A lot of our customers live in flats and small houses, iron a couple of times a week and have nowhere to keep a board. I want a built-in ironing cabinet: it sits in the wall, a board folds down out of it, and it has its own outlet for the iron and a work light. Figure on 3,000 a year. We're a joinery shop with a small metal room. We do no moulding or casting, and we only have small presses.

It goes between ordinary studs. The opening is 365 mm wide, 1521 high and 98 deep from the face of the wall, and the trim has to hide its edges. Closed, it shouldn't stand out more than 115 mm into the room. The supply is 120 V, 15 A, and the cable comes in from above, 57 mm from the back and 57 from the left side of the box. The ironing face should be 900 mm off the floor, with the cabinet's bottom at least 450 up. The door needs to open 160 degrees or more.

The board should be at least 1050 x 270 mm, level within a degree, and take 150 N pressed down anywhere without a lasting bend. Lifting its end should take no more than 40 N. It must stay up when a child opens the door. People put the iron away hot, so there has to be a safe place for one up to 110 mm wide and 260 tall, with the board folded up. The iron must be dead whenever the board is up, and must go dead by itself within 75 minutes if someone forgets it. Add somewhere to hang a few shirts, about 2 kg.

**Design reasoning**

## What the wall leaves us

Behind the wall's face there are 98 mm, less a 6 mm back. An iron (110) and a board don't fit in that, so a deep face frame carries the cabinet 79 mm into the room. From back to front, the depth is spent like this:

- 125 mm for the iron
- 33 mm for the padded board, standing upright
- 11.6 mm for the strut ends in front of it
- 2.7 mm of air to the shut door

The axle lies 324 mm above the cabinet's bottom, which puts the ironing face at 344. The nose reaches 1118 mm beyond the axle, so it stands at 1442 when stowed, under a ceiling at 1512. The space above it takes a lock and the garment bar.

## The load that sizes the board

The worst case is 150 N on the tip: 150 x 1.118 = 168 Nm about the axle. The struts meet the board 682 mm out, and their line passes 260 mm from the axle. Together they carry 168 / 0.26 = 645 N, or about 320 N each. The axle is pulled outward with about 600 N.

| Choice | Taken | Rejected, and why |
|---|---|---|
| Stowing | One-piece board, upright | Folded in half: needs a hinge and a lock in mid-span, where the board is bent, and leaves a joint under the iron |
| Support | Two telescoping struts to the cabinet's floor | Cantilever from the pivots: about 440 N on each pivot screw instead of about 80, and it needs a latch |
| | | Fixed struts sliding in the ribs: a 240 mm slot in each rib, ending where bending is highest |
| Board | Folded steel pan on two ribs | 18 mm plywood: at 8,000 MPa, about a fifth of the bending stiffness, and steam stays in it |
| Holding it up | Magnets, plus a hook | Hook alone: holds only if the user remembers it |

## Struts that stop by themselves

Each strut is a 10 x 1 tube sliding in a 14 x 1.5 tube. It measures 957 mm between its pins with the board up and 720 with it level. At level the inner tube bottoms on a 3 mm spring pin, so ironing pushes the strut harder against its stop and no latch is needed. A 1 mm error in length tilts the board by 1/260 rad, or 0.2 degrees.

Taken as 10 mm tube over its whole length, a strut buckles at π² x 210,000 x 290 / 720² = 1,160 N. That holds even if one strut takes the full 645 N. At full stretch 241 mm of overlap remain.

The floor brackets spread the thrust over six screws. Hat-shaped pivot plates take the axle's pull in eight, half of them in the stiles and half in the box sides.

## Pan, ribs and cover

The pan is 1 mm steel with a 26 mm rim. Two 1.5 mm Z-section ribs, 21 mm high, are welded under it. Over the struts the moment from the tip is 150 x 0.436 = 65 Nm. The section has about 28,000 mm⁴, which gives about 49 MPa at the rim's edge. The rear rim is only 14 mm deep, because the stowed struts pass there. Vents of 12 mm let steam out through the felt.

## Staying up

Upright, the weight leans the board inward only slightly, while the safety switch's spring pushes it outward. Four magnets behind the short shelves' edging draw the steel pan through 6.5 mm of banding, cloth and felt. At an estimated 4 N each they give 2 x 4 x (0.55 + 0.87) = 11 Nm, against 2 to 3 Nm from the switch. A wire arm on a friction joint drops over the nose as a second lock.

## Power and heat

The cable's place puts the raceway on the left. The live wire runs through a plunger switch and then a 60-minute clockwork timer, and feeds outlet, lamp and indicator. The stowed board presses the plunger in by 8 mm, and still by about 5 if it leans on the shut door.

The outlet faces down under a removable cord cover. The lamp looks out beside the board's tapered nose, so it needn't fold away.

The hot iron stands on the top shelf, with its sole toward an aluminium shield backed by ceramic-fibre paper. A steel rest on the long shelf serves for pauses in the work.

## Pieces and processes at 3,000 a year

| Pieces | Material | Process, and what it asks |
|---|---|---|
| Sides, top, bottom, shelves | Plywood 18 | Routed; housings 6 deep with 5 mm corners |
| Back | MDF 6 | Sawn |
| Frame, braces | Pine | Cut to length; frame rebated on the router |
| Door | Maple-faced plywood 18 | Routed, edges banded |
| Pan | Steel HC340LA, 1 | Laser-cut, folded, spot-welded to the ribs, powder coated; slits at the rim's corners |
| Ribs | Steel DC01, 1.5 | Laser-cut, folded, spot-welded, powder coated |
| Raceway, cord cover, iron rest | Steel DC01, 1 | Laser-cut, folded, powder coated; earth points masked |
| Lamp bracket | Steel DC01, 1.5 | Laser-cut, bent, welded to the raceway cover |
| Pivot plates, floor and holding brackets | Steel DC01, 2 and 3 | Blanked on small presses, zinc plated |
| Struts, axle, cross rods | Steel S235 | Cut from tube and rod; strut ends pressed flat |
| Garment bar, lock arm | Steel S355, 6 mm rod | Wire former |
| Bar saddles | Steel S355, 2 | Blanked, formed on the multi-slide |
| Lamp shade | Aluminium 1050, 0.8 | Spun |
| Heat shield | Aluminium 5052, 0.8 | Laser-cut, folded |
| Lock arm's bracket | Steel DC01, 1.5 | Laser-cut, bent, zinc plated |
| Dial plate, fireproof paper | PET 0.5, ceramic-fibre paper 1 | Laser-cut; die-cut |
| Pad, cover | Felt 5, cloth 1 | Die-cut; sewn round a drawcord |

We buy the piano hinge, roller catch, magnets, timer, safety switch, outlet, lamp holder and fasteners.

## Order of assembly

1. Glue the box. Set the magnets in the short shelves, then band the edges over them. Nail on the back and glue on the frame.
2. Fit paper, shield and strike.
3. Screw in the raceway base, wire the cover on the bench and close it. Add cord cover, lock arm and iron rest.
4. Build the board with its struts, pad, cover, axle and pivot plates. Screw the plates to the sides and the brackets to the floor.
5. Hang the finished door last.

The installer takes the raceway cover off to reach the upper stud screw on the left.

## Check against the brief

- **Opening:** met. The box is 1520 x 361 x 98, with no clearance in depth. That holds only at the drawn size: a deeper box would keep the frame off the wall, so its depth needs a tolerance that runs only downward. The frame overlaps the opening's edges.
- **Projection, 115 mm:** met, 101.5 at the hinge side.
- **Cable entry:** met, a 32 mm hole at 57 and 57.
- **Supply, 120 V, 15 A:** met. The outlet is rated 15 A, the switch 16 and the timer 20.
- **Height:** met. With the face at 900, the bottom is 556 above the floor.
- **Door, 160 degrees:** met, 180.
- **Board size:** met, 1168 x 305.
- **Level within a degree:** level as drawn; to be tested on built struts.
- **150 N anywhere:** met by estimate. The worst place is the very tip: the ribs end 153 mm short of it, and we estimate about 170 MPa at the rim's corner slits. Under a palm, the edge of one vent also comes to an estimated 146 MPa. DC01 yields at 140, and at the tip would keep a set of a few hundredths of a millimetre. The pan is therefore HC340LA, a cold-rolled steel that yields at 340 MPa, and 340 / 170 = 2 times the higher estimate. It springs back more than DC01, so the folds need trials. Elsewhere the estimates stay below yield; a load test must confirm all of this.
- **Lifting, 40 N:** about 5 kg centred 0.48 m out gives 5 x 9.81 x 0.48 / 1.118 = 21 N, plus strut friction. To be tested.
- **Stays up:** to be tested, since the magnets' pull is an estimate.
- **Iron 110 x 260:** the size is met, 125 wide, and 260 or more high over the right-hand 155 mm of the shelf. Further left the lowered lock arm hangs into that height, so the iron's tip must stand on the shield's side. Whether a hot iron is safe there isn't shown yet: the temperatures of the shield, and of the board's cover beside the iron, are to be tested.
- **Dead when stowed:** to be tested. The bought switch must open within 5 mm of travel.
- **Dead within 75 minutes:** met, by the 60-minute timer.
- **Shirts, 2 kg:** met with the door open; there is no room for them with it shut. 20 N in the middle of the bar gives 66 MPa.

The gravest fault is one I don't accept: the board has no damper, and dropped from upright it can bend its ribs and stops, and strike a child in front of it. Before release it needs one that slows the fall but not the lifting, and the fall must be tested. Its force, stroke and place have still to be worked out. The fall releases about 5 x 9.81 x 0.48 = 24 J, and lifting has only 40 - 21 = 19 N to spare at the tip, for damper and strut friction together. The model still lacks this damper.

Other faults, of which I accept only the lamp's:

- The door has no handle, and its free edge is flush with the frame, so fingers get no hold. It needs a recess or a pull, which the model lacks.
- The lamp's aim is fixed, and its axis passes about 30 mm beside the nose.
- An iron on the lower rest, handle to the front, is too deep for the bay. It must go to the top shelf before the board is raised. If forgotten, it meets the board hot, and perhaps live, before the switch is pressed. The rest must be changed so that the iron fits behind the stowed board, or be left out.

design.py (build123d, millimetres) builds the pieces and their assembly, and ends with product, the parts list, where each made piece names the folder of its shop programs. Its other words: bodies: what moves as one, the first standing still; joins: how the copies of a body hold; joints: a tree, each at 0 in the pose drawn; after: joints that move first; holds_by: the pair that keeps a setting, or hand, or load; stops: copies that meet at the end of a range; loops: pins that close a linkage; followers: pushed along until they touch; cables: drawn only; order: each copy with the way it comes from, and how far; show: about six seconds of the product at work; stands: false if it is held, hung or bolted down; mounted: what a wall, door or bench holds; in_place: wound, tied or threaded where it sits; carries: the load of its use; yearly: how many are made in a year; spec: the ratings, loads, sizes and flows of such a product. Part 1 of 2:

FILE: design.py
"""Built-in ironing cabinet: fold-down board on telescoping struts, timed outlet and lamp, hinged door."""
import math

from build123d import *


# Cabinet. The wall's face is y = 0.
HEIGHT, WIDTH = 1540, 381
FRAME_W, FRAME_D = 28, 79
BOX_D, PLY, BACK_T = 98, 18, 6  # fits a wall opening of 1521 x 365 x 98
HOUSING, GLUE_PLAY = 6, 0.2  # depth of housings and rebates
INSIDE, FLOOR, CEILING, BACK_Y = WIDTH / 2 - FRAME_W, FRAME_W, HEIGHT - FRAME_W, BOX_D - BACK_T
BOX_LOW, BOX_HIGH, SPAN = FLOOR - PLY, CEILING + PLY, INSIDE + HOUSING
SHELF_Z, SHORT_SHELF_X = (549, 869, 1189), -66  # undersides; left end of the short ones
STOWED_Y, EDGING = -33, 0.5  # the stowed board's face meets the shelves' edges, and leaves 125 for the iron
SHELF_Y, SHELF_END, SHELF_SLANT = STOWED_Y + EDGING, 154, 16  # the front corners are cut back past the stiles
MAGNET_D, MAGNET_L, MAGNET_HOLE, MAGNET_X = 12, 20, 12.1, (-21, 21)  # behind the short shelves' edging, between the pan's vents
BRACE_H, BRACE_T, BRACE_CHAMFER, POCKET_R = 51, 19, 4, 5
BRACE_Y, BRACE_Z = BACK_Y - BRACE_T, [z - BRACE_H / 2 for z in SHELF_Z]
WIRE_HOLE, WIRE_X, WIRE_Y = 32, -INSIDE - PLY + 57, BOX_D - 57
STUD_HOLE, STUD_Y, STUD_Z = 3.2, BOX_D - 63.5, (BOX_LOW + 356, BOX_HIGH - 356)  # for the installer's screws
NAILS = [(x, z) for x in (-60, 60) for z in (FLOOR - PLY / 2, *BRACE_Z, CEILING + PLY / 2)]

# Screw holes and sheet
PILOT_3, PILOT_35, PILOT_42, PILOT_DEPTH = 2, 2.4, 3, 15
CLEAR_35, CLEAR_42, RIVET_HOLE, EARTH_HOLE = 4, 4.6, 4.2, 4
CLINCH_3, CLINCH_4 = 4.2, 5.4  # for M3 and M4 clinch nuts
SHEET, STRAP, PLATE = 1, 1.5, 3  # thicknesses; each is bent to an inside radius of one thickness

# Door, in its own frame: x from the hinge, y up, z out of the inner face
DOOR_OPEN = 142
HINGE_L, HINGE_Z, LEAF_W, LEAF_T, HINGE_PIN, KNUCKLES = 1245, 775, 16, 1, 2.5, 49
KNUCKLE = HINGE_PIN + 2 * LEAF_T
HINGE_HOLES = [(9, (k - 4.5) * 127) for k in range(10)]
BAR_D, BAR_R, BAR_HALF, BAR_Z, BAR_OUT, BAR_LEG, BAR_TOE = 6, 8, 140, 1498, 50, 41, 7
SADDLE_W, SADDLE_H, SADDLE_T, SADDLE_Z, SADDLE_SCREW, SADDLE_SLOPE = 38, 29, 2, 1475, 13, 50
SADDLE_X = WIDTH / 2 - BAR_HALF, WIDTH / 2 + BAR_HALF
CATCH_X, CATCH_Z, CATCH_SCREW = 320, 1288, 19
ROLLER_D, ROLLER_X, ROLLER_UP, ROLLER_TRAVEL = 16, 24, 11, 4
STRIKE_Y, STRIKE_SCREW, HUMP_R, HUMP_Y = -66, 17, 3, -7.5  # the shut door's roller presses on the back of the hump
SADDLE_PILOTS = [(x + s * SADDLE_SCREW, SADDLE_Z) for x in SADDLE_X for s in (-1, 1)]
CATCH_PILOTS = [(CATCH_X, CATCH_Z + s * CATCH_SCREW) for s in (-1, 1)]

# Board, in its own frame: the origin on the axle, the nose toward -y
BOARD_L, BOARD_W, BOARD_TOP, BOARD_REAR = 1168, 305, 344, 50
TAPER_L, NOSE_W, NOSE_R, SHOULDER_R, REAR_R = 311, 88, 25, 10, 7
CLOTH, PAD_T, EDGE_R, HEM, HEM_R, BARE = 1, 5, 6, 15, 1.5, 80
GATHERS, GATHER_PITCH, GATHER_R, GATHER_H = 14, 17, 3.5, 21  # folds in the skirt, round the nose
CORD_D, CORD_R = 3, 8  # the cover's drawcord
PAN_TOP, RIM, REAR_RIM, RIM_SLIT = 14, 26, 14, 1  # under the cover
AXLE_D, AXLE_L, AXLE_HOLE, SPACER_L, AXLE_PLAY = 8, 324, 8.4, 1.6, 0.2
PUSH_NUT_BITE = 0.03  # its teeth cut this far into the axle
AXLE_Y, AXLE_Z = STOWED_Y - PAN_TOP - PAD_T - CLOTH, BOARD_TOP - PAN_TOP - PAD_T - CLOTH  # stowed, the board's weight lies behind the axle
VENT_D, VENT_PITCH, VENT_FIRST = 12, 90, -90
VENT_ROWS = {-122: 9, -42: 11, 0: 12, 42: 11, 122: 9}  # holes in the row at each x
RIB_L, RIB_Y, RIB_H, RIB_FOOT, RIB_TOE = 950, -490, 21, 20, 16
RIB_NOTCH, RIB_END_H = 40, 16  # the toe stops short, so that the web runs on to the nose's rim and carries it
PIVOT_FRONT, PIVOT_BACK, PIVOT_H, PIVOT_T, PIVOT_CROWN, PIVOT_RISE = -16, 78, 82, 2, 24, 7
PIVOT_HOLES = [(z, y) for z in (-32, 32) for y in (PIVOT_FRONT + 11, PIVOT_BACK - 11)]

# Spring pin and terminal strip, to their data sheets
SPRING_PIN_D = 3  # nominal diameter: that of the drilled hole
SPRING_PIN_L = 16  # length
SPRING_PIN_WALL = 0.6  # wall thickness
SPRING_PIN_CHAMFER = 0.6  # length of the tapered ends
SPRING_PIN_SLOT = 0.36  # slot width, fitted
TERMINAL_STRIP_POLES = 3  # poles
TERMINAL_STRIP_PITCH = 11.5  # pitch
TERMINAL_STRIP_L = 33.5  # length
TERMINAL_STRIP_W = 21  # width, along the wires
TERMINAL_STRIP_H = 17.5  # height
TERMINAL_STRIP_HOLE = 3.6  # fixing hole between poles
TERMINAL_STRIP_TUBE = 6.2  # brass tube diameter
TERMINAL_STRIP_BORE = 4.1  # wire hole
TERMINAL_STRIP_SCREW = 3.5  # clamp screw thread
TERMINAL_STRIP_HEAD = 5.6  # clamp screw's head, slotted, held in its shaft
TERMINAL_STRIP_SY = 5.4  # screws from the middle, along the wires

# Struts
STRUT_X, ROD_D, ROD_L, ROD_HOLE, EYE_HOLE = 84, 6, 200, 6.3, 6.1
FOOT_Y, FOOT_Z = -64, 49
HEAD_Y, HEAD_Z = -735, AXLE_Z - 14
STRUT_L = math.hypot(HEAD_Y - FOOT_Y, HEAD_Z - FOOT_Z)
STOWED_L = math.hypot(AXLE_Y - AXLE_Z + HEAD_Z - FOOT_Y, AXLE_Z + AXLE_Y - HEAD_Y - FOOT_Z)
OUTER_D, OUTER_WALL, OUTER_L, INNER_D, INNER_WALL = 14, 1.5, 550, 10, 1
EYE_END, EYE_FLAT = 10, 36
STOP_D, STOP_AT = SPRING_PIN_D, 70  # cross pin on which the inner tube bottoms
INNER_L = STRUT_L - STOP_AT - STOP_D / 2
ANGLE_X, ANGLE_H, ANGLE_FOOT, ANGLE_L, ANGLE_Y = 86, 38, 26, 164, 7
ANGLE_HOLES = [(17, y) for y in (-58, 0, 58)]
HANGER_X, HANGER_RIVET, HANGER_UP = 86.5, 14, 16
RIB_X = HANGER_X + PLATE

# Retainer: a friction arm whose hook drops over the nose of the stowed board
ARM_X, ARM_Z, ARM_D, ARM_L, ARM_R, ARM_PARKED, ARM_SWING = 88, 1501, 6, 162, 8, 2.9, 23
ARM_END, ARM_FLAT, ARM_HOLE = 7, 28, 4.3
HOOK_DROP, HOOK_OUT, HOOK_BACK = 22, 70, 60  # cranked down under the garment bar, with room for a finger above it
ARM_FOOT, ARM_BRACKET_W, ARM_SCREWS = 22, 32, [(-9, 16), (9, 16)]

# Raceway, in its own frame: the origin on its face at the cabinet's bottom, x across, y up, z toward the user
RACE_X, RACE_Y, RACE_W, RACE_LOW, RACE_HIGH = -120, 12, 78, 795, 1510
RACE_D = BRACE_Y - RACE_Y
BASE_W, BASE_SIDE, BASE_LIP = RACE_W - 2 * SHEET - 1, 12, 18
BASE_SCREWS = [(x, z) for x in (-20, 20) for z in BRACE_Z[1:]]
COVER_SCREWS = [(0, RACE_LOW + 11), (0, RACE_HIGH - 11)]
LAMP_Z, LAMP_TILT, SHADE_D, SHADE_T, SHADE_OUT, SHADE_IN, SHADE_R = 1404, 45, 68, 0.8, 44, 38, 3
HOLDER_D, HOLDER_HOLE, HOLDER_IN, HOLDER_L, CAP_D, BULB_D = 38, 38.5, 64, 39, 26, 63.5  # E26 holder and R20 bulb
BULB_TIP = 26  # the bulb's widest ring stands 2 out of the shade, for the fingers
TIMER_Z, TIMER_BUSH, KNOB_D, TIMER_TURN = 1251, 10, 38, 300
TIMER_PEG, PEG_D = 14, 3  # keeps the timer from turning with its knob
PILOT_LAMP_Z, PILOT_LAMP_D = 1177, 12
DIAL_W, DIAL_H, DIAL_Z, DIAL_T, TICK_W, TICK_DEPTH, TICK_R, TICKS = 62, 214, 1215, 0.5, 0.15, 0.3, (21, 26), 13
SWITCH_Z, SWITCH_CUT = 1002, (13, 30)
PLUNGER_OUT, PLUNGER_TRAVEL, PLUNGER_GUIDE = RACE_Y - STOWED_Y + 8, 11, 28  # the stowed board presses it in by 8, and by 5 if it leans on the shut door
OUTLET_CUT, OUTLET_IN, KNOCKOUT = (26, 26), 33, 22.2
BLOCK_Z, BLOCK_SCREW, POLE_UP, POLE_H = 945, TERMINAL_STRIP_PITCH / 2, 4.3, 8.2  # terminal strip
EARTH_STUDS = [(x, 885) for x in (-20, 0, 20)]  # for supply, outlet and cover
CORD_COVER_TOP, CORD_COVER_D, CORD_COVER_GAP, CORD_LIP, CORD_SCREW = 815, 56, 4, 10, (806, -22)

# Hot iron rest and heat shield
REST_X, REST_Y, REST_W, REST_D, REST_BACK, REST_SIDE, REST_FRONT, REST_LIP = -10, 26, 132, 116, 146, 60, 11, 7
REST_BOLT, REST_BOLT_D, REST_HOLE = (-12, 18), 5, 5.5
REST_GAP = REST_FRONT - SHEET  # air between the rest's deck and the shelf
SHIELD_Z, SHIELD_H, SHIELD_D, SHIELD_BACK, SHIELD_T, SHIELD_R, PAPER_T = 1343, 256, 118, 38, 0.8, 4, 1
SHIELD_HOLES = [(z, y) for z in (-108, 108) for y in (-70, -20)]  # from the back of the cabinet

LOW, HIGH = (Align.CENTER, Align.CENTER, Align.MIN), (Align.CENTER, Align.CENTER, Align.MAX)


def inner_face(hand):
    """The inside of the right (1) or left (-1) wall: x up, y toward the back times hand, z into the cabinet."""
    return Plane((hand * INSIDE, 0, 0), x_dir=(0, 0, 1), z_dir=(-hand, 0, 0)).location


def patch(x0, x1, y0, y1, radius=0):
    """A rectangle between two corners."""
    with BuildSketch() as sketch:
        with Locations(((x0 + x1) / 2, (y0 + y1) / 2)):
            Rectangle(abs(x1 - x0), abs(y1 - y0))
        if radius:
            fillet(sketch.vertices(), radius)
    return sketch.sketch


def across(y):
    """The plane square to y at that place: x across, y along z."""
    return Plane.XZ.offset(-y)


def folded(plane, path, thickness, width, radius=None):
    """A strip of sheet bent along a path (its middle line), as wide to both sides of the plane."""
    with BuildPart() as strip:
        with BuildSketch(plane):
            with BuildLine():
                FilletPolyline(*path, radius=radius or 1.5 * thickness)
            trace(line_width=thickness)
        extrude(amount=width / 2, both=True)
    return strip.part


def turned(*profile):
    """A solid of revolution about z from (radius, z) corners."""
    with BuildPart() as body:
        with BuildSketch(Plane.XZ):
            Polygon(*profile, align=None)
        revolve(axis=Axis.Z)
    return body.part


# ---------- Woodwork: each piece lies flat, its worked face on z = 0

def panel(outline, thickness, holes=(), cuts=(), cut_depth=HOUSING):
    """A board with housings (x0, x1, y0, y1) and holes (diameter, depth, places)."""
    with BuildPart() as board:
        extrude(patch(*outline), amount=-thickness)
        if cuts:
            with BuildSketch():
                for cut in cuts:
                    add(patch(*cut, POCKET_R))
            extrude(amount=-cut_depth, mode=Mode.SUBTRACT)
        for diameter, depth, places in holes:
            with Locations(*places):
                Cylinder(diameter / 2, depth, align=HIGH, mode=Mode.SUBTRACT)
    return board.part


def pivot_pilots(hand, in_frame):
    return PILOT_42, PILOT_DEPTH, [(AXLE_Z + z, hand * (AXLE_Y + y)) for z, y in PIVOT_HOLES if (AXLE_Y + y < 0) == in_frame]


def side_cuts(hand):
    """Rebates for top, bottom and back, and housings for shelves and braces; open ends run out past the edge."""
    out = POCKET_R + 1
    front, back = -HOUSING - out, BOX_D + out
    cuts = [(BOX_LOW - out, FLOOR, front, back), (CEILING, BOX_HIGH + out, front, back), (BOX_LOW - out, BOX_HIGH + out, BACK_Y, back)]
    cuts += [(z, z + PLY + GLUE_PLAY, front, back) for z in SHELF_Z[:3 if hand > 0 else 1]]
    cuts += [(z - BRACE_H, z + GLUE_PLAY, BRACE_Y - GLUE_PLAY, back) for z in SHELF_Z]
    return [(x0, x1, hand * y0, hand * y1) for x0, x1, y0, y1 in cuts]


def make_side(hand):
    holes = [pivot_pilots(hand, False), (STUD_HOLE, PLY, [(z, hand * STUD_Y) for z in STUD_Z])]
    if hand > 0:
        holes.append((PILOT_35, PILOT_DEPTH, [(SHIELD_Z + z, BACK_Y + y) for z, y in SHIELD_HOLES]))
    return panel((BOX_LOW, BOX_HIGH, -hand * HOUSING, hand * BOX_D), PLY, holes, side_cuts(hand))


def make_left_side():
    return make_side(-1)


def make_right_side():
    return make_side(1)


def stile_cuts(hand):
    """Rebates for the rails and for the box."""
    out = POCKET_R + 1
    across = hand * (-FRAME_D - out), hand * out
    return [(-out, FLOOR, *across), (CEILING, HEIGHT + out, *across), (-out, HEIGHT + out, -hand * HOUSING, hand * out)]


def make_left_stile():
    strike = PILOT_35, PILOT_DEPTH, [(CATCH_Z + s * STRIKE_SCREW, -STRIKE_Y) for s in (-1, 1)]
    return panel((0, HEIGHT, 0, FRAME_D), FRAME_W, [pivot_pilots(-1, True), strike], stile_cuts(-1), PLY)


STILE_PILOTS = [(HINGE_Z + z, -FRAME_D, x - FRAME_W) for x, z in HINGE_HOLES]


def make_right_stile():
    with BuildPart() as stile:
        add(panel((0, HEIGHT, -FRAME_D, 0), FRAME_W, [pivot_pilots(1, True)], stile_cuts(1), PLY))
        with Locations(*[Location(at, (90, 0, 0)) for at in STILE_PILOTS]):
            Cylinder(PILOT_3 / 2, PILOT_DEPTH, align=HIGH, mode=Mode.SUBTRACT)
    return stile.part


RAIL = -INSIDE - PLY, INSIDE + PLY, -FRAME_D, 0
RAIL_CUTS = [(-WIDTH / 2, WIDTH / 2, -HOUSING, POCKET_R + 1)]
FLOOR_SCREWS = [(s * (ANGLE_X + x), ANGLE_Y + y) for s in (-1, 1) for x, y in ANGLE_HOLES]
FULL_PANEL = -SPAN, SPAN, -HOUSING, BACK_Y


def make_top_rail():
    return panel(RAIL, FRAME_W, cuts=RAIL_CUTS, cut_depth=PLY)


def make_bottom_rail():
    return panel(RAIL, FRAME_W, [(PILOT_42, PILOT_DEPTH, [at for at in FLOOR_SCREWS if at[1] < 0])], RAIL_CUTS, PLY)


def make_top():
    return panel(FULL_PANEL, PLY, [(WIRE_HOLE, PLY, [(-WIRE_X, WIRE_Y)]), (PILOT_35, PILOT_DEPTH, [(-ARM_X - x, y) for x, y in ARM_SCREWS])])


def make_bottom():
    return panel(FULL_PANEL, PLY, [(PILOT_42, PILOT_DEPTH, [at for at in FLOOR_SCREWS if at[1] > 0])])


SHELF_RIGHT = [(SHELF_END, SHELF_Y), (SPAN, SHELF_SLANT), (SPAN, BACK_Y)]
LONG_SHELF = [*SHELF_RIGHT, *[(-x, y) for x, y in reversed(SHELF_RIGHT)]]
SHORT_SHELF = [*SHELF_RIGHT, (SHORT_SHELF_X, BACK_Y), (SHORT_SHELF_X, SHELF_Y)]
MAGNETS = [(x, SHELF_Y, -PLY / 2) for x in MAGNET_X]


def make_long_shelf():
    with BuildPart() as shelf:
        with BuildSketch():
            Polygon(*LONG_SHELF, align=None)
            with Locations(Pos(REST_X, REST_Y) * Pos(REST_BOLT)):
                Circle(REST_HOLE / 2, mode=Mode.SUBTRACT)
        extrude(amount=-PLY)
    return shelf.part


def make_short_shelf():
    with BuildPart() as shelf:
        with BuildSketch():
            Polygon(*SHORT_SHELF, align=None)
        extrude(amount=-PLY)
        with Locations(*[Location(at, (90, 0, 0)) for at in MAGNETS]):
            Hole(MAGNET_HOLE / 2, MAGNET_L)
    return shelf.part


def make_shelf_edging():
    with BuildPart() as edging:
        extrude(patch(SHORT_SHELF_X, SHELF_END, STOWED_Y, SHELF_Y), amount=-PLY)
    return edging.part


def make_back():
    return panel((BOX_LOW, BOX_HIGH, -SPAN, SPAN), BACK_T)


BRACE_SECTION = [(s * y, z) for s in (1, -1) for y, z in ((BRACE_H / 2, -BRACE_T), (BRACE_H / 2, -BRACE_CHAMFER), (BRACE_H / 2 - BRACE_CHAMFER, 0))[::s]]
BRACE_PILOTS = [(RACE_X + x, 0, 0) for x in sorted({x for x, _ in BASE_SCREWS})]


def make_brace():
    with BuildPart() as brace:
        with BuildSketch(Plane.YZ):
            Polygon(*BRACE_SECTION, align=None)
        extrude(amount=SPAN, both=True)
    return brace.part


def make_raceway_brace():
    with BuildPart() as brace:
        add(make_brace())
        with Locations(*BRACE_PILOTS):
            Cylinder(PILOT_35 / 2, PILOT_DEPTH, align=HIGH, mode=Mode.SUBTRACT)
    return brace.part


# ---------- Door

def make_door():
    holes = [(PILOT_3, PILOT_DEPTH, [(x, HINGE_Z + z) for x, z in HINGE_HOLES]), (PILOT_35, PILOT_DEPTH, SADDLE_PILOTS + CATCH_PILOTS)]
    return panel((EDGING, WIDTH - EDGING, EDGING, HEIGHT - EDGING), PLY, holes)


def make_door_edging():
    with BuildPart() as edging:
        with BuildSketch():
            add(patch(0, WIDTH, 0, HEIGHT))
            offset(amount=-EDGING, mode=Mode.SUBTRACT)
        extrude(amount=-PLY)
    return edging.part


def make_hinge_leaf(fixed):
    pitch, axis = HINGE_L / KNUCKLES, Location((0, 0, KNUCKLE / 2), (90, 0, 0))
    with BuildPart() as leaf:
        with BuildSketch() as plate:
            add(patch(0, LEAF_W, -HINGE_L / 2, HINGE_L / 2))
            fillet(plate.vertices().group_by(Axis.X)[-1], LEAF_W / 2)
        extrude(amount=LEAF_T)
        with Locations(axis):
            Cylinder(KNUCKLE / 2, HINGE_L)
        with Locations(*[(0, (k + 0.5) * pitch - HINGE_L / 2, 0) for k in range(fixed, KNUCKLES, 2)]):
            Box(KNUCKLE + 0.6, pitch + 0.2, KNUCKLE + 1, align=LOW, mode=Mode.SUBTRACT)
        with Locations(*[(x, z, LEAF_T) for x, z in HINGE_HOLES]):
            CounterSinkHole(1.6, 2.6, counter_sink_angle=90)
        with Locations(axis):
            Cylinder(HINGE_PIN / 2 + (0 if fixed else 0.03), HINGE_L, mode=Mode.ADD if fixed else Mode.SUBTRACT)
    return leaf.part


BAR_END = [(BAR_HALF, -BAR_LEG - BAR_TOE, BAR_D / 2 + BAR_TOE), (BAR_HALF, -BAR_LEG, BAR_D / 2), (BAR_HALF, 0, BAR_D / 2), (BAR_HALF, 0, BAR_OUT)]
BAR_PATH = [*BAR_END, *[(-x, y, z) for x, y, z in reversed(BAR_END)]]


def bent_rod(points, diameter, radius):
    with BuildPart() as rod:
        with BuildLine() as path:
            FilletPolyline(*points, radius=radius)
        with BuildSketch(Plane(points[0], z_dir=Vector(points[1]) - Vector(points[0]))):
            Circle(diameter / 2)
        sweep(path=path.wire())
    return rod.part


def make_garment_bar():
    return bent_rod(BAR_PATH, BAR_D, BAR_R)


def make_bar_saddle():
    seat, slope, mid = (BAR_D + SADDLE_T) / 2, math.radians(SADDLE_SLOPE), SADDLE_T / 2
    apex = BAR_D / 2 + seat / math.cos(slope)
    foot = (apex - mid) / math.tan(slope)
    with BuildPart() as saddle:
        add(folded(Plane.XZ, [(-SADDLE_W / 2, mid), (-foot, mid), (0, apex), (foot, mid), (SADDLE_W / 2, mid)], SADDLE_T, SADDLE_H, [1.5 * SADDLE_T, seat, 1.5 * SADDLE_T]))
        fillet(saddle.edges().filter_by(Axis.Z), 3)
        with Locations((-SADDLE_SCREW, 0), (SADDLE_SCREW, 0)):
            Hole(CLEAR_35 / 2)
    return saddle.part


def make_catch_body():
    with BuildPart() as body:
        with BuildSketch():
            RectangleRounded(24, 50, 3)
            add(patch(-31, 0, -12, 12, 2))
        extrude(amount=SHEET)
        with BuildSketch(Plane.XZ) as hood:
            add(patch(-8, ROLLER_X + 2, 0, 2 * ROLLER_UP))
            fillet(hood.vertices().group_by(Axis.Y)[-1], 8)
        extrude(amount=13, both=True)
        with Locations((ROLLER_X, 0, ROLLER_UP)):
            Box(ROLLER_D + 2 * ROLLER_TRAVEL, 20.4, ROLLER_D + 0.4, mode=Mode.SUBTRACT)
        with Locations((0, -CATCH_SCREW), (0, CATCH_SCREW)):
            Hole(CLEAR_35 / 2)
    return body.part

def make_catch_roller():
    with BuildPart() as roller:
        Cylinder(ROLLER_D / 2, 20, rotation=(90, 0, 0))
        fillet(roller.edges().filter_by(GeomType.CIRCLE), 1)
    return roller.part

def make_strike():
    with BuildPart() as strike:
        with Locations((0, -HUMP_Y, SHEET)):
            Cylinder(HUMP_R, 22, rotation=(0, 90, 0))
        split(bisect_by=Plane.XY.offset(SHEET))
        with BuildSketch():
            RectangleRounded(46, 25, 3)
            with Locations((-STRIKE_SCREW, 0), (STRIKE_SCREW, 0)):
                Circle(CLEAR_35 / 2, mode=Mode.SUBTRACT)
        extrude(amount=SHEET)
    return strike.part


# ---------- Board

def board_corners(inset):
    nose = BOARD_REAR - BOARD_L
    half = [(NOSE_W / 2, nose), (BOARD_W / 2, nose + TAPER_L), (BOARD_W / 2, BOARD_REAR)]
    with BuildSketch() as plan:
        Polygon(*half, *[(-x, y) for x, y in reversed(half)], align=None)
        offset(amount=-inset)
    return plan.sketch


def board_plan(inset):
    with BuildSketch() as plan:
        add(board_corners(inset))
        for row, radius in (2, REAR_R), (1, SHOULDER_R), (0, NOSE_R):
            if radius > inset:
                fillet(plan.vertices().group_by(Axis.Y)[row], radius - inset)
    return plan.sketch


def make_pan():
    """Its corners are cut straight across, so that the rim runs on round the nose with only slits in it."""
    mid = PAN_TOP - SHEET / 2
    plan = Face(Wire.make_polygon([edge @ 0 for edge in board_plan(CLOTH + 2 * SHEET).wire().order_edges()]))
    with BuildPart() as pan:
        with BuildSketch(Plane.XY.offset(PAN_TOP)):
            add(plan)
            with Locations(*[(x, VENT_FIRST - k * VENT_PITCH) for x, count in VENT_ROWS.items() for k in range(count)]):
                Circle(VENT_D / 2, mode=Mode.SUBTRACT)
        extrude(amount=-SHEET)
        for edge in plan.edges().filter_by(lambda e: e.length > REAR_RIM):  # the rim; lower at the rear, where the stowed struts pass
            out = (edge % 0).cross(Vector(0, 0, 1))
            out *= math.copysign(1, out.dot(edge.center() - plan.center()))
            depth = REAR_RIM if out.Y > 0.5 else RIM
            section = Plane(edge.center(), x_dir=out, z_dir=out.cross(Vector(0, 0, 1)))
            add(folded(section, [(-SHEET, mid), (1.5 * SHEET, mid), (1.5 * SHEET, PAN_TOP - depth)], SHEET, edge.length - RIM_SLIT))
        Cylinder(AXLE_HOLE / 2, BOARD_W, rotation=(0, 90, 0), mode=Mode.SUBTRACT)
    return pan.part


def make_rib():
    """A Z section under the pan, the same either way round; the origin is on the pan's underside, at the web's inner face."""
    mid, reach, drop = STRAP / 2, AXLE_Y + RIB_Y - HEAD_Y, HEAD_Z + HANGER_UP - (AXLE_Z + PAN_TOP - SHEET)
    with BuildPart() as rib:
        add(folded(Plane.XZ, [(STRAP - RIB_FOOT, -mid), (mid, -mid), (mid, mid - RIB_H), (RIB_TOE, mid - RIB_H)], STRAP, RIB_L))
        with BuildSketch(Plane.YZ):
            with Locations(*[(s * reach + k * HANGER_RIVET, drop) for s in (-1, 1) for k in (-1, 1)]):
                Circle(RIVET_HOLE / 2)
        extrude(amount=STRAP, mode=Mode.SUBTRACT)
        with BuildSketch(Plane.YZ):
            with Locations(*[(s * RIB_L / 2, -RIB_END_H - RIB_H / 2) for s in (-1, 1)]):
                RectangleRounded(2 * RIB_NOTCH, RIB_H, STRAP)
        extrude(amount=RIB_TOE, mode=Mode.SUBTRACT)
    return rib.part


def make_holding_bracket():
    top, half = HANGER_UP + 7, HANGER_RIVET + 8
    with BuildPart() as bracket:
        with BuildSketch() as plate:
            Polygon((-7, -9), (7, -9), (half, top - 12), (half, top), (-half, top), (-half, top - 12), align=None)
            fillet(plate.vertices(), 4)
            Circle(ROD_HOLE / 2, mode=Mode.SUBTRACT)
            with Locations((-HANGER_RIVET, HANGER_UP), (HANGER_RIVET, HANGER_UP)):
                Circle(RIVET_HOLE / 2, mode=Mode.SUBTRACT)
        extrude(amount=PLATE)
    return bracket.part


def make_pad():
    with BuildPart() as pad:
        extrude(board_plan(CLOTH + 2 * SHEET), amount=PAD_T)
    return pad.part


def padded(inset, depth):
    """The upholstered board as a solid, down to that depth under the pan's top; inset 0 is the outside of the cloth."""
    with BuildPart() as body:
        with BuildSketch(Plane.XY.offset(PAN_TOP - depth)):
            add(board_plan(inset))
        extrude(amount=depth + PAD_T + CLOTH - inset)
        fillet(body.edges().group_by(Axis.Z)[-1], EDGE_R - inset)
        fillet(body.edges().group_by(Axis.Z)[0], HEM_R - inset)
    return body.part


def gathers(inset):
    """The folds round the nose, each widening down the skirt; inset as for padded."""
    skirt, low = board_plan(CLOTH).wire(), PAN_TOP - RIM + HEM_R + CLOTH
    nose = skirt.param_at_point((0, BOARD_REAR - BOARD_L + CLOTH, 0))
    places = [skirt @ ((nose + (k - (GATHERS - 1) / 2) * GATHER_PITCH / skirt.length) % 1) for k in range(GATHERS)]
    wide, narrow = GATHER_R + CLOTH - inset, GATHER_R / 3 + CLOTH - inset
    with BuildPart() as fold:
        Cone(wide, narrow, GATHER_H + 2 * (CLOTH - inset), align=LOW)
        fillet(fold.edges().sort_by(Axis.Z)[0], 0.8 * wide)
        fillet(fold.edges().sort_by(Axis.Z)[-1], 0.8 * narrow)
    return [Location(place + (0, 0, low + inset - CLOTH), (0, 0, 90)) * fold.part for place in places]


def cover_cutouts():
    """Where the skirt is cut away: round the axle, and behind it for the stowed struts."""
    with BuildPart() as cutouts:
        with BuildSketch(Plane.XZ.offset(BARE - BOARD_REAR)):
            add(patch(-BOARD_W / 2 - HEM, BOARD_W / 2 + HEM, PAN_TOP - 2 * RIM, PAN_TOP))
            add(patch(HEM - BOARD_W / 2, BOARD_W / 2 - HEM, PAN_TOP - REAR_RIM - 2 * CLOTH, PAN_TOP), mode=Mode.SUBTRACT)
        extrude(amount=-BARE - HEM)
    return cutouts.part


def rear_hem():
    """The cover's rear flap is doubled, and drawn in under the low rear rim."""
    with BuildPart() as hem:
        with BuildSketch(Plane.XY.offset(PAN_TOP - REAR_RIM)):
            add(patch(HEM - BOARD_W / 2, BOARD_W / 2 - HEM, BOARD_REAR - HEM, BOARD_REAR))
        extrude(amount=-2 * CLOTH)
    return hem.part


def make_board_cover():
    with BuildPart() as cover:
        add(padded(0, RIM + CLOTH))
        add(gathers(0))
        add(padded(CLOTH, RIM), mode=Mode.SUBTRACT)
        add(gathers(CLOTH), mode=Mode.SUBTRACT)
        with BuildSketch(Plane.XY.offset(PAN_TOP - RIM)):  # the hem is drawn in under the rim
            add(board_plan(HEM))
        extrude(amount=-CLOTH, mode=Mode.SUBTRACT)
        add(cover_cutouts(), mode=Mode.SUBTRACT)
        add(rear_hem())
        with Locations(Location((0, BOARD_REAR, PAN_TOP - REAR_RIM - CLOTH), (45, 0, 0))):  # the seam between its two layers
            Box(BOARD_W, CLOTH, CLOTH, mode=Mode.SUBTRACT)
    return cover.part


def make_drawcord():
    """One loop through the hem of nose, sides and rear flap; between them it passes under the axle."""
    r = CORD_D / 2
    nose, shoulder, rear = [row.sort_by(Axis.X)[-1] for row in board_corners(HEM - r).vertices().group_by(Axis.Y)]
    low, high = PAN_TOP - RIM + r, PAN_TOP - REAR_RIM + r
    half = [(nose.X, nose.Y, low), (shoulder.X, shoulder.Y, low), (rear.X, 0, low), (rear.X, rear.Y - HEM, high), (rear.X, rear.Y, high)]
    with BuildPart() as cord:
        with BuildLine() as path:
            FilletPolyline(*half, *[(-x, y, z) for x, y, z in reversed(half)], radius=CORD_R, close=True)
        with BuildSketch(Plane(path.wire() @ 0, z_dir=path.wire() % 0)):
            Circle(r)
        sweep(path=path.wire())
    return cord.part


def rod(diameter, length):
    with BuildPart() as part:
        Cylinder(diameter / 2, length, rotation=(0, 90, 0))
        chamfer(part.edges().filter_by(GeomType.CIRCLE), 0.5)
    return part.part


def make_axle():
    return rod(AXLE_D, AXLE_L)


def make_cross_rod():
    return rod(ROD_D, ROD_L)


def make_pivot_plate():
    """A hat section: the axle runs through its crown, and takes a push nut between crown and wall."""
    half = [(PIVOT_CROWN / 2, PIVOT_T / 2 + PIVOT_RISE), (PIVOT_CROWN / 2 + PIVOT_RISE, PIVOT_T / 2), (PIVOT_H / 2, PIVOT_T / 2)]
    with BuildPart() as plate:
        add(folded(across((PIVOT_FRONT + PIVOT_BACK) / 2), [*[(-x, z) for x, z in reversed(half)], *half], PIVOT_T, PIVOT_BACK - PIVOT_FRONT))
        corners = plate.edges().filter_by(Axis.Z).group_by(Axis.X)
        fillet(corners[0] + corners[-1], 6)
        Hole(AXLE_HOLE / 2)
        with Locations(*PIVOT_HOLES):
            Hole(CLEAR_42 / 2)
    return plate.part


def make_floor_bracket():
    """The same either way round; the origin is on the floor, at the web's inner face."""
    with BuildPart() as bracket:
        add(folded(Plane.XZ, [(ANGLE_FOOT, PLATE / 2), (PLATE / 2, PLATE / 2), (PLATE / 2, ANGLE_H)], PLATE, ANGLE_L))
        fillet(bracket.edges().filter_by(Axis.X).group_by(Axis.Z)[-1] + bracket.edges().filter_by(Axis.Z).group_by(Axis.X)[-1], 4)
        with Locations(*ANGLE_HOLES):
            Hole(CLEAR_42 / 2)
        with BuildSketch(Plane.YZ):
            with Locations(*[(s * (ANGLE_Y - FOOT_Y), FOOT_Z - FLOOR) for s in (-1, 1)]):
                Circle(ROD_HOLE / 2)
        extrude(amount=PLATE, mode=Mode.SUBTRACT)
    return bracket.part


def flattened(diameter, thick, wide, end, flat, hole):
    """The pressed and pierced end of a tube or rod along x, the hole on the origin; round again 1.2 diameters on."""
    with BuildPart() as eye:
        with BuildSketch(Plane.YZ.offset(flat - end)) as pressed:
            SlotOverall(wide, thick)
        with BuildSketch(Plane.YZ.offset(flat - end + 1.2 * diameter)):
            Circle(diameter / 2)
        loft()
        extrude(pressed.sketch, amount=-flat)
        Hole(hole / 2)
    return eye.part


def strut_tube(diameter, wall, length):
    with BuildPart() as tube:
        add(flattened(diameter, 2 * wall, math.pi * (diameter - wall) / 2 + wall, EYE_END, EYE_FLAT, EYE_HOLE))
        start = EYE_FLAT - EYE_END + 1.2 * diameter
        with BuildSketch(Plane.YZ.offset(start)):
            Circle(diameter / 2)
            Circle(diameter / 2 - wall, mode=Mode.SUBTRACT)
        extrude(amount=length - start)
    return tube.part


def make_inner_leg():
    return strut_tube(INNER_D, INNER_WALL, INNER_L)


def make_outer_leg():
    with BuildPart() as leg:
        add(strut_tube(OUTER_D, OUTER_WALL, OUTER_L))
        with Locations((STOP_AT, 0)):
            Hole(STOP_D / 2)
    return leg.part


# ---------- Retainer

ARM_PATH = [(-ARM_END, 0, 0), (ARM_L, 0, 0), (ARM_L, HOOK_DROP, 0), (ARM_L, HOOK_DROP, HOOK_OUT), (ARM_L - HOOK_BACK, HOOK_DROP, HOOK_OUT)]
ARM_T = 0.4 * ARM_D


def make_retainer_arm():
    with BuildPart() as arm:
        add(flattened(ARM_D, ARM_T, 1.96 * ARM_D, ARM_END, ARM_FLAT, ARM_HOLE))
        add(bent_rod([(ARM_FLAT - ARM_END + 1.2 * ARM_D, 0, 0), *ARM_PATH[1:]], ARM_D, ARM_R))
    return arm.part


def make_retainer_bracket():
    """Hangs from z = 0."""
    web, drop = (ARM_T + STRAP) / 2, CEILING - ARM_Z
    with BuildPart() as bracket:
        add(folded(Plane.YZ, [(ARM_FOOT, -STRAP / 2), (web, -STRAP / 2), (web, -drop - 8)], STRAP, ARM_BRACKET_W))
        fillet(bracket.edges().filter_by(Axis.Y).group_by(Axis.Z)[0] + bracket.edges().filter_by(Axis.Z).group_by(Axis.Y)[-1], 4)
        with Locations(*ARM_SCREWS):
            Hole(CLEAR_35 / 2)
        with Locations(Location((0, 0, -drop), (90, 0, 0))):
            Hole(ARM_HOLE / 2)
    return bracket.part


# ---------- Raceway

LAMP = Location((0, LAMP_Z, 0), (LAMP_TILT, 0, 0))  # z along the beam
LAMP_SEAT = LAMP * Pos(0, 0, -SHADE_IN - STRAP)
COVER_EARTH = Pos(0, -33) * Rot(180, 0, 0)  # on the lamp bracket
BASE_FLOOR = SHEET - RACE_D
OUTLET = Location((0, RACE_LOW, -OUTLET_IN), (90, 0, 0))
CLAMP = Location((WIRE_X - RACE_X, RACE_HIGH, RACE_Y - WIRE_Y), (-90, 0, 0))


def make_raceway_cover():
    half, mid, tilt = (RACE_W - SHEET) / 2, -SHEET / 2, math.radians(LAMP_TILT)
    lamp_r = SHADE_D / 2 + 0.5
    with BuildPart() as cover:
        add(folded(across((RACE_LOW + RACE_HIGH) / 2), [(-half, -RACE_D), (-half, mid), (half, mid), (half, -RACE_D)], SHEET, RACE_HIGH - RACE_LOW))
        with BuildSketch():
            with Locations((0, LAMP_Z - mid * math.tan(tilt))):
                Ellipse(lamp_r, lamp_r / math.cos(tilt) - mid * math.tan(tilt))
            with Locations((0, TIMER_Z)):
                Circle(TIMER_BUSH / 2 + 0.1)
            with Locations((0, PILOT_LAMP_Z)):
                Circle(PILOT_LAMP_D / 2 + 0.1)
            with Locations((0, SWITCH_Z)):
                Rectangle(*SWITCH_CUT)
            with Locations(*COVER_SCREWS):
                Circle(CLEAR_42 / 2)
            with Locations((0, TIMER_Z + TIMER_PEG)):
                Circle(PEG_D / 2 + 0.15)
        extrude(amount=-SHEET, mode=Mode.SUBTRACT)
        with Locations(Location((half, *CORD_SCREW), (0, 90, 0))):
            Cylinder(CLINCH_4 / 2, 2 * SHEET, mode=Mode.SUBTRACT)
    return cover.part


def make_raceway_base():
    half, floor, lip = (BASE_W - SHEET) / 2, BASE_FLOOR - SHEET / 2, -1.5 * SHEET
    low, high = RACE_LOW + SHEET / 2, RACE_HIGH - SHEET / 2
    with BuildPart() as base:
        add(folded(Plane.YZ, [(low + BASE_LIP, lip), (low, lip), (low, floor), (high, floor), (high, lip), (high - BASE_LIP, lip)], SHEET, BASE_W - 4 * SHEET))
        add(folded(across((low + high) / 2), [(-half, floor + BASE_SIDE), (-half, floor), (half, floor), (half, floor + BASE_SIDE)], SHEET, high - low - 5 * SHEET))
        for diameter, places in (CLEAR_35, BASE_SCREWS), (CLINCH_3, [(-BLOCK_SCREW, BLOCK_Z), (BLOCK_SCREW, BLOCK_Z)]), (EARTH_HOLE, EARTH_STUDS):
            with Locations(*places):
                Hole(diameter / 2)
        with Locations(*COVER_SCREWS):
            Hole(CLINCH_4 / 2, 2 * SHEET)
        with Locations(OUTLET):
            Box(*OUTLET_CUT, 2 * SHEET, mode=Mode.SUBTRACT)
        with Locations(CLAMP):
            Hole(KNOCKOUT / 2, SHEET)
    return base.part


def make_lamp_bracket():
    """Its foot is spot-welded behind the cover's face; it carries holder, shade and the cover's earth stud."""
    tilt, foot = math.radians(LAMP_TILT), -SHEET - STRAP / 2
    knee = LAMP_Z + (SHADE_IN + STRAP / 2 + foot * math.cos(tilt)) / math.sin(tilt)
    tip = (LAMP_SEAT * Pos(0, -40, STRAP / 2)).position
    with BuildPart() as bracket:
        add(folded(Plane.YZ, [(knee + 24, foot), (knee, foot), (tip.Y, tip.Z)], STRAP, 52))
        with Locations(LAMP_SEAT):
            Hole(HOLDER_HOLE / 2, STRAP)
        with Locations(LAMP_SEAT * COVER_EARTH):
            Hole(EARTH_HOLE / 2, STRAP)
    return bracket.part


def make_shade():
    with BuildPart() as shade:
        Cylinder(SHADE_D / 2, SHADE_IN + SHADE_OUT, align=LOW)
        fillet(shade.edges().group_by(Axis.Z)[0], SHADE_R + SHADE_T)
        offset(amount=-SHADE_T, openings=shade.faces().sort_by(Axis.Z)[-1])
        Hole(HOLDER_HOLE / 2)
    return shade.part


TICK_ANGLES = [90 - k * TIMER_TURN / (TICKS - 1) for k in range(TICKS)]  # every five minutes


def make_dial_plate():
    with BuildPart() as dial:
        with BuildSketch():
            with Locations((0, DIAL_Z - TIMER_Z)):
                RectangleRounded(DIAL_W, DIAL_H, 3)
            Circle(TIMER_BUSH / 2 + 0.1, mode=Mode.SUBTRACT)
            with Locations((0, PILOT_LAMP_Z - TIMER_Z)):
                Circle(PILOT_LAMP_D / 2 + 0.1, mode=Mode.SUBTRACT)
        extrude(amount=DIAL_T)
        with BuildSketch(Plane.XY.offset(DIAL_T)):
            for angle in TICK_ANGLES:
                with PolarLocations(sum(TICK_R) / 2, 1, angle):
                    Rectangle(TICK_R[1] - TICK_R[0], TICK_W)
        extrude(amount=-TICK_DEPTH, mode=Mode.SUBTRACT)
    return dial.part


def make_cord_cover():
    """A sleeve over the raceway's lower end, standing on the long shelf; it comes off to plug the iron in."""
    right, left, front = (RACE_W + SHEET) / 2, -(RACE_W + SHEET) / 2 - 0.5, CORD_COVER_GAP + SHEET / 2
    low, back = SHELF_Z[0] + PLY, front - CORD_COVER_D
    with BuildPart() as cover:
        add(folded(across((low + CORD_COVER_TOP) / 2), [(left, back), (left, front), (right, front), (right, back)], SHEET, CORD_COVER_TOP - low))
        lip = back - 1.5 * SHEET  # the iron's cord leaves behind this turned edge
        add(folded(across((low + RACE_LOW) / 2), [(right, back + SHEET), (right, lip), (right - CORD_LIP, lip)], SHEET, RACE_LOW - low - CORD_LIP))
        with Locations(Location((right, *CORD_SCREW), (0, 90, 0))):
            Cylinder(CLEAR_42 / 2, 2 * SHEET, mode=Mode.SUBTRACT)
    return cover.part


def make_iron_rest():
    """A deck on two turned-down edges. The iron stands flat on its heel, handle to the front; back and side guard its sole."""
    mid, front, back, side = REST_GAP + SHEET / 2, (SHEET - REST_D) / 2, (REST_D - SHEET) / 2, (REST_W + 3 * SHEET) / 2
    with BuildPart() as rest:
        add(folded(Plane.YZ, [(front, 0), (front, mid), (back, mid), (back, REST_BACK), (back + REST_LIP, REST_BACK + REST_LIP)], SHEET, REST_W))
        add(folded(Plane.XZ, [(-side, 0), (-side, mid), (side, mid), (side, REST_SIDE), (side + REST_LIP, REST_SIDE + REST_LIP)], SHEET, REST_D - 6 * SHEET))
        ends = 0, REST_SIDE + REST_LIP, REST_BACK + REST_LIP
        fillet([e for e in rest.edges() if abs(e.length - SHEET) < 0.01 and round(e.center().Z, 2) in ends], 3)
        with Locations(REST_BOLT):
            Hole(REST_BOLT_D / 2)
    return rest.part


def make_heat_shield():
    """The origin is in the corner between the paper and the cabinet's back."""
    mid = SHIELD_T / 2
    with BuildPart() as shield:
        add(folded(Plane.YZ, [(-SHIELD_D, mid), (-mid, mid), (-mid, SHIELD_BACK)], SHIELD_T, SHIELD_H))
        fillet(shield.edges().filter_by(Axis.Z).group_by(Axis.Y)[0] + shield.edges().filter_by(Axis.Y).group_by(Axis.Z)[-1], SHIELD_R)
        with Locations(*SHIELD_HOLES):
            Hole(CLEAR_35 / 2)
    return shield.part


def make_fireproof_paper():
    with BuildPart() as paper:
        with BuildSketch():
            add(patch(-SHIELD_H / 2, SHIELD_H / 2, -SHIELD_D, 0, SHIELD_R))
            with Locations(*SHIELD_HOLES):
                Circle(CLEAR_35 / 2, mode=Mode.SUBTRACT)
        extrude(amount=PAPER_T)
    return paper.part


# ---------- Bought parts: panel parts stand on the panel's face, z = 0

def ring(bore, outside, height):
    return turned((bore / 2, 0), (outside / 2, 0), (outside / 2, height), (bore / 2, height))


def make_nut(bore, flats, height):
    with BuildPart() as nut:
        with BuildSketch():
            RegularPolygon(flats / 2, 6, major_radius=False)
            Circle(bore / 2, mode=Mode.SUBTRACT)
        extrude(amount=height)
    return nut.part


def make_lock_nut():
    with BuildPart() as nut:
        add(make_nut(4, 7, 3.2))
        add(ring(4, 6.6, 5))
    return nut.part


def make_dome_nut():
    with BuildPart() as nut:
        with Locations((0, 0, 4)):
            Cylinder(3.8, 6, align=LOW)
        fillet(nut.edges().group_by(Axis.Z)[-1], 3.6)
        add(make_nut(5, 8, 4))
        Cylinder(2.5, 6, align=LOW, mode=Mode.SUBTRACT)
    return nut.part


def make_pan_screw(d, length, head, high, point=0.0):
    tip = [(0.1 * d, -length), (d / 2, point - length)] if point else [(d / 2, -length)]
    return turned((0, -length), *tip, (d / 2, 0), (head / 2, 0), (head / 2, high / 2), (head / 3, high), (0, high))


def make_tapping_screw(d, length):
    return make_pan_screw(d, length, 1.9 * d, 0.83 * d, 0.8 * d)


def make_wood_screw(d, length):
    return turned((0, -length), (d / 2, 1.2 * d - length), (d / 2, -d / 2), (d, 0), (0, 0))


def make_rivet(d, grip):
    head = [(0, 0.6 * d), (0.55 * d, 0.45 * d), (0.87 * d, 0), (d / 2, 0)]
    return turned(*head, *[(r, -grip - z) for r, z in reversed(head)])


def make_nail():
    return turned((0, -20), (0.6, -18), (0.6, -1.3), (0.9, -0.6), (0.9, 0), (0, 0))


def make_clinch_nut(d, hole, outside, height):
    return turned((d / 2, -0.9), (hole / 2, -0.9), (hole / 2, 0), (outside / 2, 0), (outside / 2, height), (d / 2, height))


def make_stud(d, length):
    return turned((0, 0), (d / 2, 0), (d / 2, length - d / 8), (3 * d / 8, length), (0, length))


def make_magnet():
    return turned((0, 0), (MAGNET_D / 2, 0), (MAGNET_D / 2, MAGNET_L), (0, MAGNET_L))

def make_push_nut():
    bore = AXLE_D / 2 - PUSH_NUT_BITE
    return turned((bore, 1.2), (6, 0), (8, 0), (8, 0.4), (6, 0.4), (bore, 1.6))

def make_ring_terminal():
    with BuildPart() as terminal:
        with BuildSketch():
            Circle(4)
            add(patch(0, 8, -1.7, 1.7))
            Circle(2.15, mode=Mode.SUBTRACT)
        extrude(amount=1.6)
        with Locations(Location((7, 0, 2.1), (0, 90, 0))):
            Cylinder(2.1, 7, align=LOW)
            Cylinder(1.3, 7, align=LOW, mode=Mode.SUBTRACT)
    return terminal.part


def tabs(places):
    """6.3 mm quick-connect tabs, each from its place down 8 mm."""
    with BuildPart() as part:
        with Locations(*places):
            Box(6.3, 0.8, 8, align=HIGH)
    return part.part


def snap_body(cut, depth):
    """A body that fills a panel cut-out, with a sprung barb at each end behind the sheet."""
    half = cut[1] / 2 - 0.1
    with BuildPart() as body:
        Box(cut[0] - 0.2, 2 * half, depth, align=HIGH)
        with BuildSketch(Plane.YZ):
            Polygon((-half - 0.6, -SHEET), (-half, -SHEET - 5), (half, -SHEET - 5), (half + 0.6, -SHEET), align=None)
        extrude(amount=3, both=True)
    return body.part


TIMER_TABS = [(-12, -14, -SHEET - 28), (12, -14, -SHEET - 28)]
SWITCH_TABS = [(0, -8, -32), (0, 8, -32)]
OUTLET_TABS = [(-8, 6, -20), (8, 6, -20), (0, -8, -20)]
PILOT_LAMP_TABS = [(0, -3, -30), (0, 3, -30)]


def make_timer():
    with BuildPart() as timer:
        with BuildSketch(Plane.XY.offset(-SHEET)):
            RectangleRounded(46, 46, 8)
        extrude(amount=-28)
        with Locations((0, 0, -SHEET)):
            Cylinder(TIMER_BUSH / 2, SHEET + 4, align=LOW)
        with Locations((0, TIMER_PEG, -SHEET)):
            Cylinder(PEG_D / 2, 0.9 * SHEET, align=LOW)
        Hole(3.03, 10)
        add(tabs(TIMER_TABS))
    return timer.part


def make_timer_shaft():
    with BuildPart() as shaft:
        with Locations((0, 0, -10)):
            Cylinder(3, 22, align=LOW)
        with Locations((0, 3, 5)):
            Box(6, 3, 10, align=LOW, mode=Mode.SUBTRACT)  # 6 mm D shaft
    return shaft.part


def make_knob():
    with BuildPart() as knob:
        with BuildSketch(Plane.XY.offset(1)):
            Polygon((-5, -18), (5, -18), (5, 5), (1.5, 18), (-1.5, 18), (-5, 5), align=None)
        extrude(amount=14)
        fillet(knob.edges().group_by(Axis.Z)[-1], 1)
        add(turned((0, 1), (KNOB_D / 2, 1), (KNOB_D / 2, 3), (KNOB_D / 2 - 4, 7), (0, 8)))
        Cylinder(9, 5, align=LOW, mode=Mode.SUBTRACT)
        add(make_timer_shaft(), mode=Mode.SUBTRACT)
    return knob.part


def make_pilot_lamp():
    with BuildPart() as lamp:
        add(turned((0, -30), (PILOT_LAMP_D / 2, -30), (PILOT_LAMP_D / 2, 0), (7, 0), (7, 1.3), (6.3, 2), (5, 2), (5, -1), (5.5, -1), (5.5, -2), (0, -2)))
        add(tabs(PILOT_LAMP_TABS))
    return lamp.part


def make_pilot_lens():
    with BuildPart() as lens:
        Cylinder(4.97, 8, align=LOW)
        fillet(lens.edges().group_by(Axis.Z)[-1], 3.5)
        Cylinder(5.47, 1, align=LOW)  # the rim that the bezel holds
    return lens.part


def make_switch():
    with BuildPart() as switch:
        add(snap_body(SWITCH_CUT, 32))
        Box(SWITCH_CUT[0] + 4, SWITCH_CUT[1] + 6, 2, align=LOW)
        with Locations((0, -5, PLUNGER_GUIDE)):
            Box(12, 14, PLUNGER_GUIDE, align=HIGH)
            Box(8.2, 10.2, PLUNGER_GUIDE + PLUNGER_TRAVEL + 18, align=HIGH, mode=Mode.SUBTRACT)
        add(tabs(SWITCH_TABS))
    return switch.part


def make_plunger():
    with BuildPart() as plunger:
        with Locations((0, -5, PLUNGER_OUT)):
            Box(8, 10, PLUNGER_OUT + 18, align=HIGH)
        fillet(plunger.edges().group_by(Axis.Z)[-1], 2)
    return plunger.part


def make_outlet():
    with BuildPart() as outlet:
        add(snap_body(OUTLET_CUT, 20))
        Box(OUTLET_CUT[0] + 4, OUTLET_CUT[1] + 4, 2, align=LOW)
        with BuildSketch(Plane.XY.offset(2)):  # NEMA 5-15R face
            add(patch(5.35, 7.35, 1.5, 8.5))
            add(patch(-7.35, -5.35, 0.6, 9.4))
            with Locations((0, -6.9)):
                Circle(2.65)
        extrude(amount=-18, mode=Mode.SUBTRACT)
        add(tabs(OUTLET_TABS))
    return outlet.part


def make_terminal_strip_housing():
    mid = 1.2 + TERMINAL_STRIP_TUBE / 2
    with BuildPart() as housing:
        with BuildSketch():
            Rectangle(TERMINAL_STRIP_L - 2, TERMINAL_STRIP_HOLE + 2.4)  # the web that joins the poles
        extrude(amount=2.5)
        with GridLocations(TERMINAL_STRIP_PITCH, 1, TERMINAL_STRIP_POLES, 1):
            Box(TERMINAL_STRIP_PITCH - 1, TERMINAL_STRIP_W, mid + TERMINAL_STRIP_TUBE / 2 + 0.8, align=(Align.CENTER, Align.CENTER, Align.MIN))
            with Locations((0, -TERMINAL_STRIP_SY), (0, TERMINAL_STRIP_SY)):
                Cylinder(TERMINAL_STRIP_HEAD / 2 + 1.05, TERMINAL_STRIP_H, align=(Align.CENTER, Align.CENTER, Align.MIN))
        with GridLocations(TERMINAL_STRIP_PITCH, 1, TERMINAL_STRIP_POLES - 1, 1):
            Cylinder(TERMINAL_STRIP_HOLE / 2, 3 * TERMINAL_STRIP_H, mode=Mode.SUBTRACT)  # for the fixing screws, whose heads sit between the towers
        with GridLocations(TERMINAL_STRIP_PITCH, 1, TERMINAL_STRIP_POLES, 1):
            with Locations(Location((0, 0, mid), (90, 0, 0))):
                Cylinder(TERMINAL_STRIP_TUBE / 2 + 0.03, TERMINAL_STRIP_W + 1, mode=Mode.SUBTRACT)
            with Locations((0, -TERMINAL_STRIP_SY, mid), (0, TERMINAL_STRIP_SY, mid)):
                Cylinder(TERMINAL_STRIP_SCREW / 2 + 0.5, TERMINAL_STRIP_H, align=(Align.CENTER, Align.CENTER, Align.MIN), mode=Mode.SUBTRACT)
            with Locations((0, -TERMINAL_STRIP_SY, mid + TERMINAL_STRIP_TUBE / 2), (0, TERMINAL_STRIP_SY, mid + TERMINAL_STRIP_TUBE / 2)):
                Cylinder(TERMINAL_STRIP_HEAD / 2 + 0.25, TERMINAL_STRIP_H, align=(Align.CENTER, Align.CENTER, Align.MIN), mode=Mode.SUBTRACT)  # room for the head to come down
    return housing.part


def make_terminal_strip_tubes():
    with BuildPart() as tubes:
        with GridLocations(TERMINAL_STRIP_PITCH, 1, TERMINAL_STRIP_POLES, 1):
            with Locations(Location((0, 0, 1.2 + TERMINAL_STRIP_TUBE / 2), (90, 0, 0))):
                Cylinder(TERMINAL_STRIP_TUBE / 2, TERMINAL_STRIP_W - 4)
                Cylinder(TERMINAL_STRIP_BORE / 2, TERMINAL_STRIP_W, mode=Mode.SUBTRACT)
            with Locations((0, -TERMINAL_STRIP_SY, 1.2 + TERMINAL_STRIP_TUBE / 2), (0, TERMINAL_STRIP_SY, 1.2 + TERMINAL_STRIP_TUBE / 2)):
                Cylinder(TERMINAL_STRIP_SCREW / 2 + 0.03, TERMINAL_STRIP_H, align=(Align.CENTER, Align.CENTER, Align.MIN), mode=Mode.SUBTRACT)
    return tubes.part


def make_terminal_strip_screws():
    tip = 1.2 + TERMINAL_STRIP_TUBE / 2 + TERMINAL_STRIP_BORE / 2
    with BuildPart() as screws:
        with GridLocations(TERMINAL_STRIP_PITCH, 1, TERMINAL_STRIP_POLES, 1):
            with Locations((0, -TERMINAL_STRIP_SY, tip), (0, TERMINAL_STRIP_SY, tip)):
                Cylinder(TERMINAL_STRIP_SCREW / 2, TERMINAL_STRIP_H - 1.5 - tip, align=(Align.CENTER, Align.CENTER, Align.MIN))
            with Locations((0, -TERMINAL_STRIP_SY, TERMINAL_STRIP_H - 1.5), (0, TERMINAL_STRIP_SY, TERMINAL_STRIP_H - 1.5)):
                Cylinder(TERMINAL_STRIP_HEAD / 2, 0.7 * TERMINAL_STRIP_SCREW, align=(Align.CENTER, Align.CENTER, Align.MAX))
                Box(TERMINAL_STRIP_HEAD + 1, 0.8, 1.8, mode=Mode.SUBTRACT)
    return screws.part
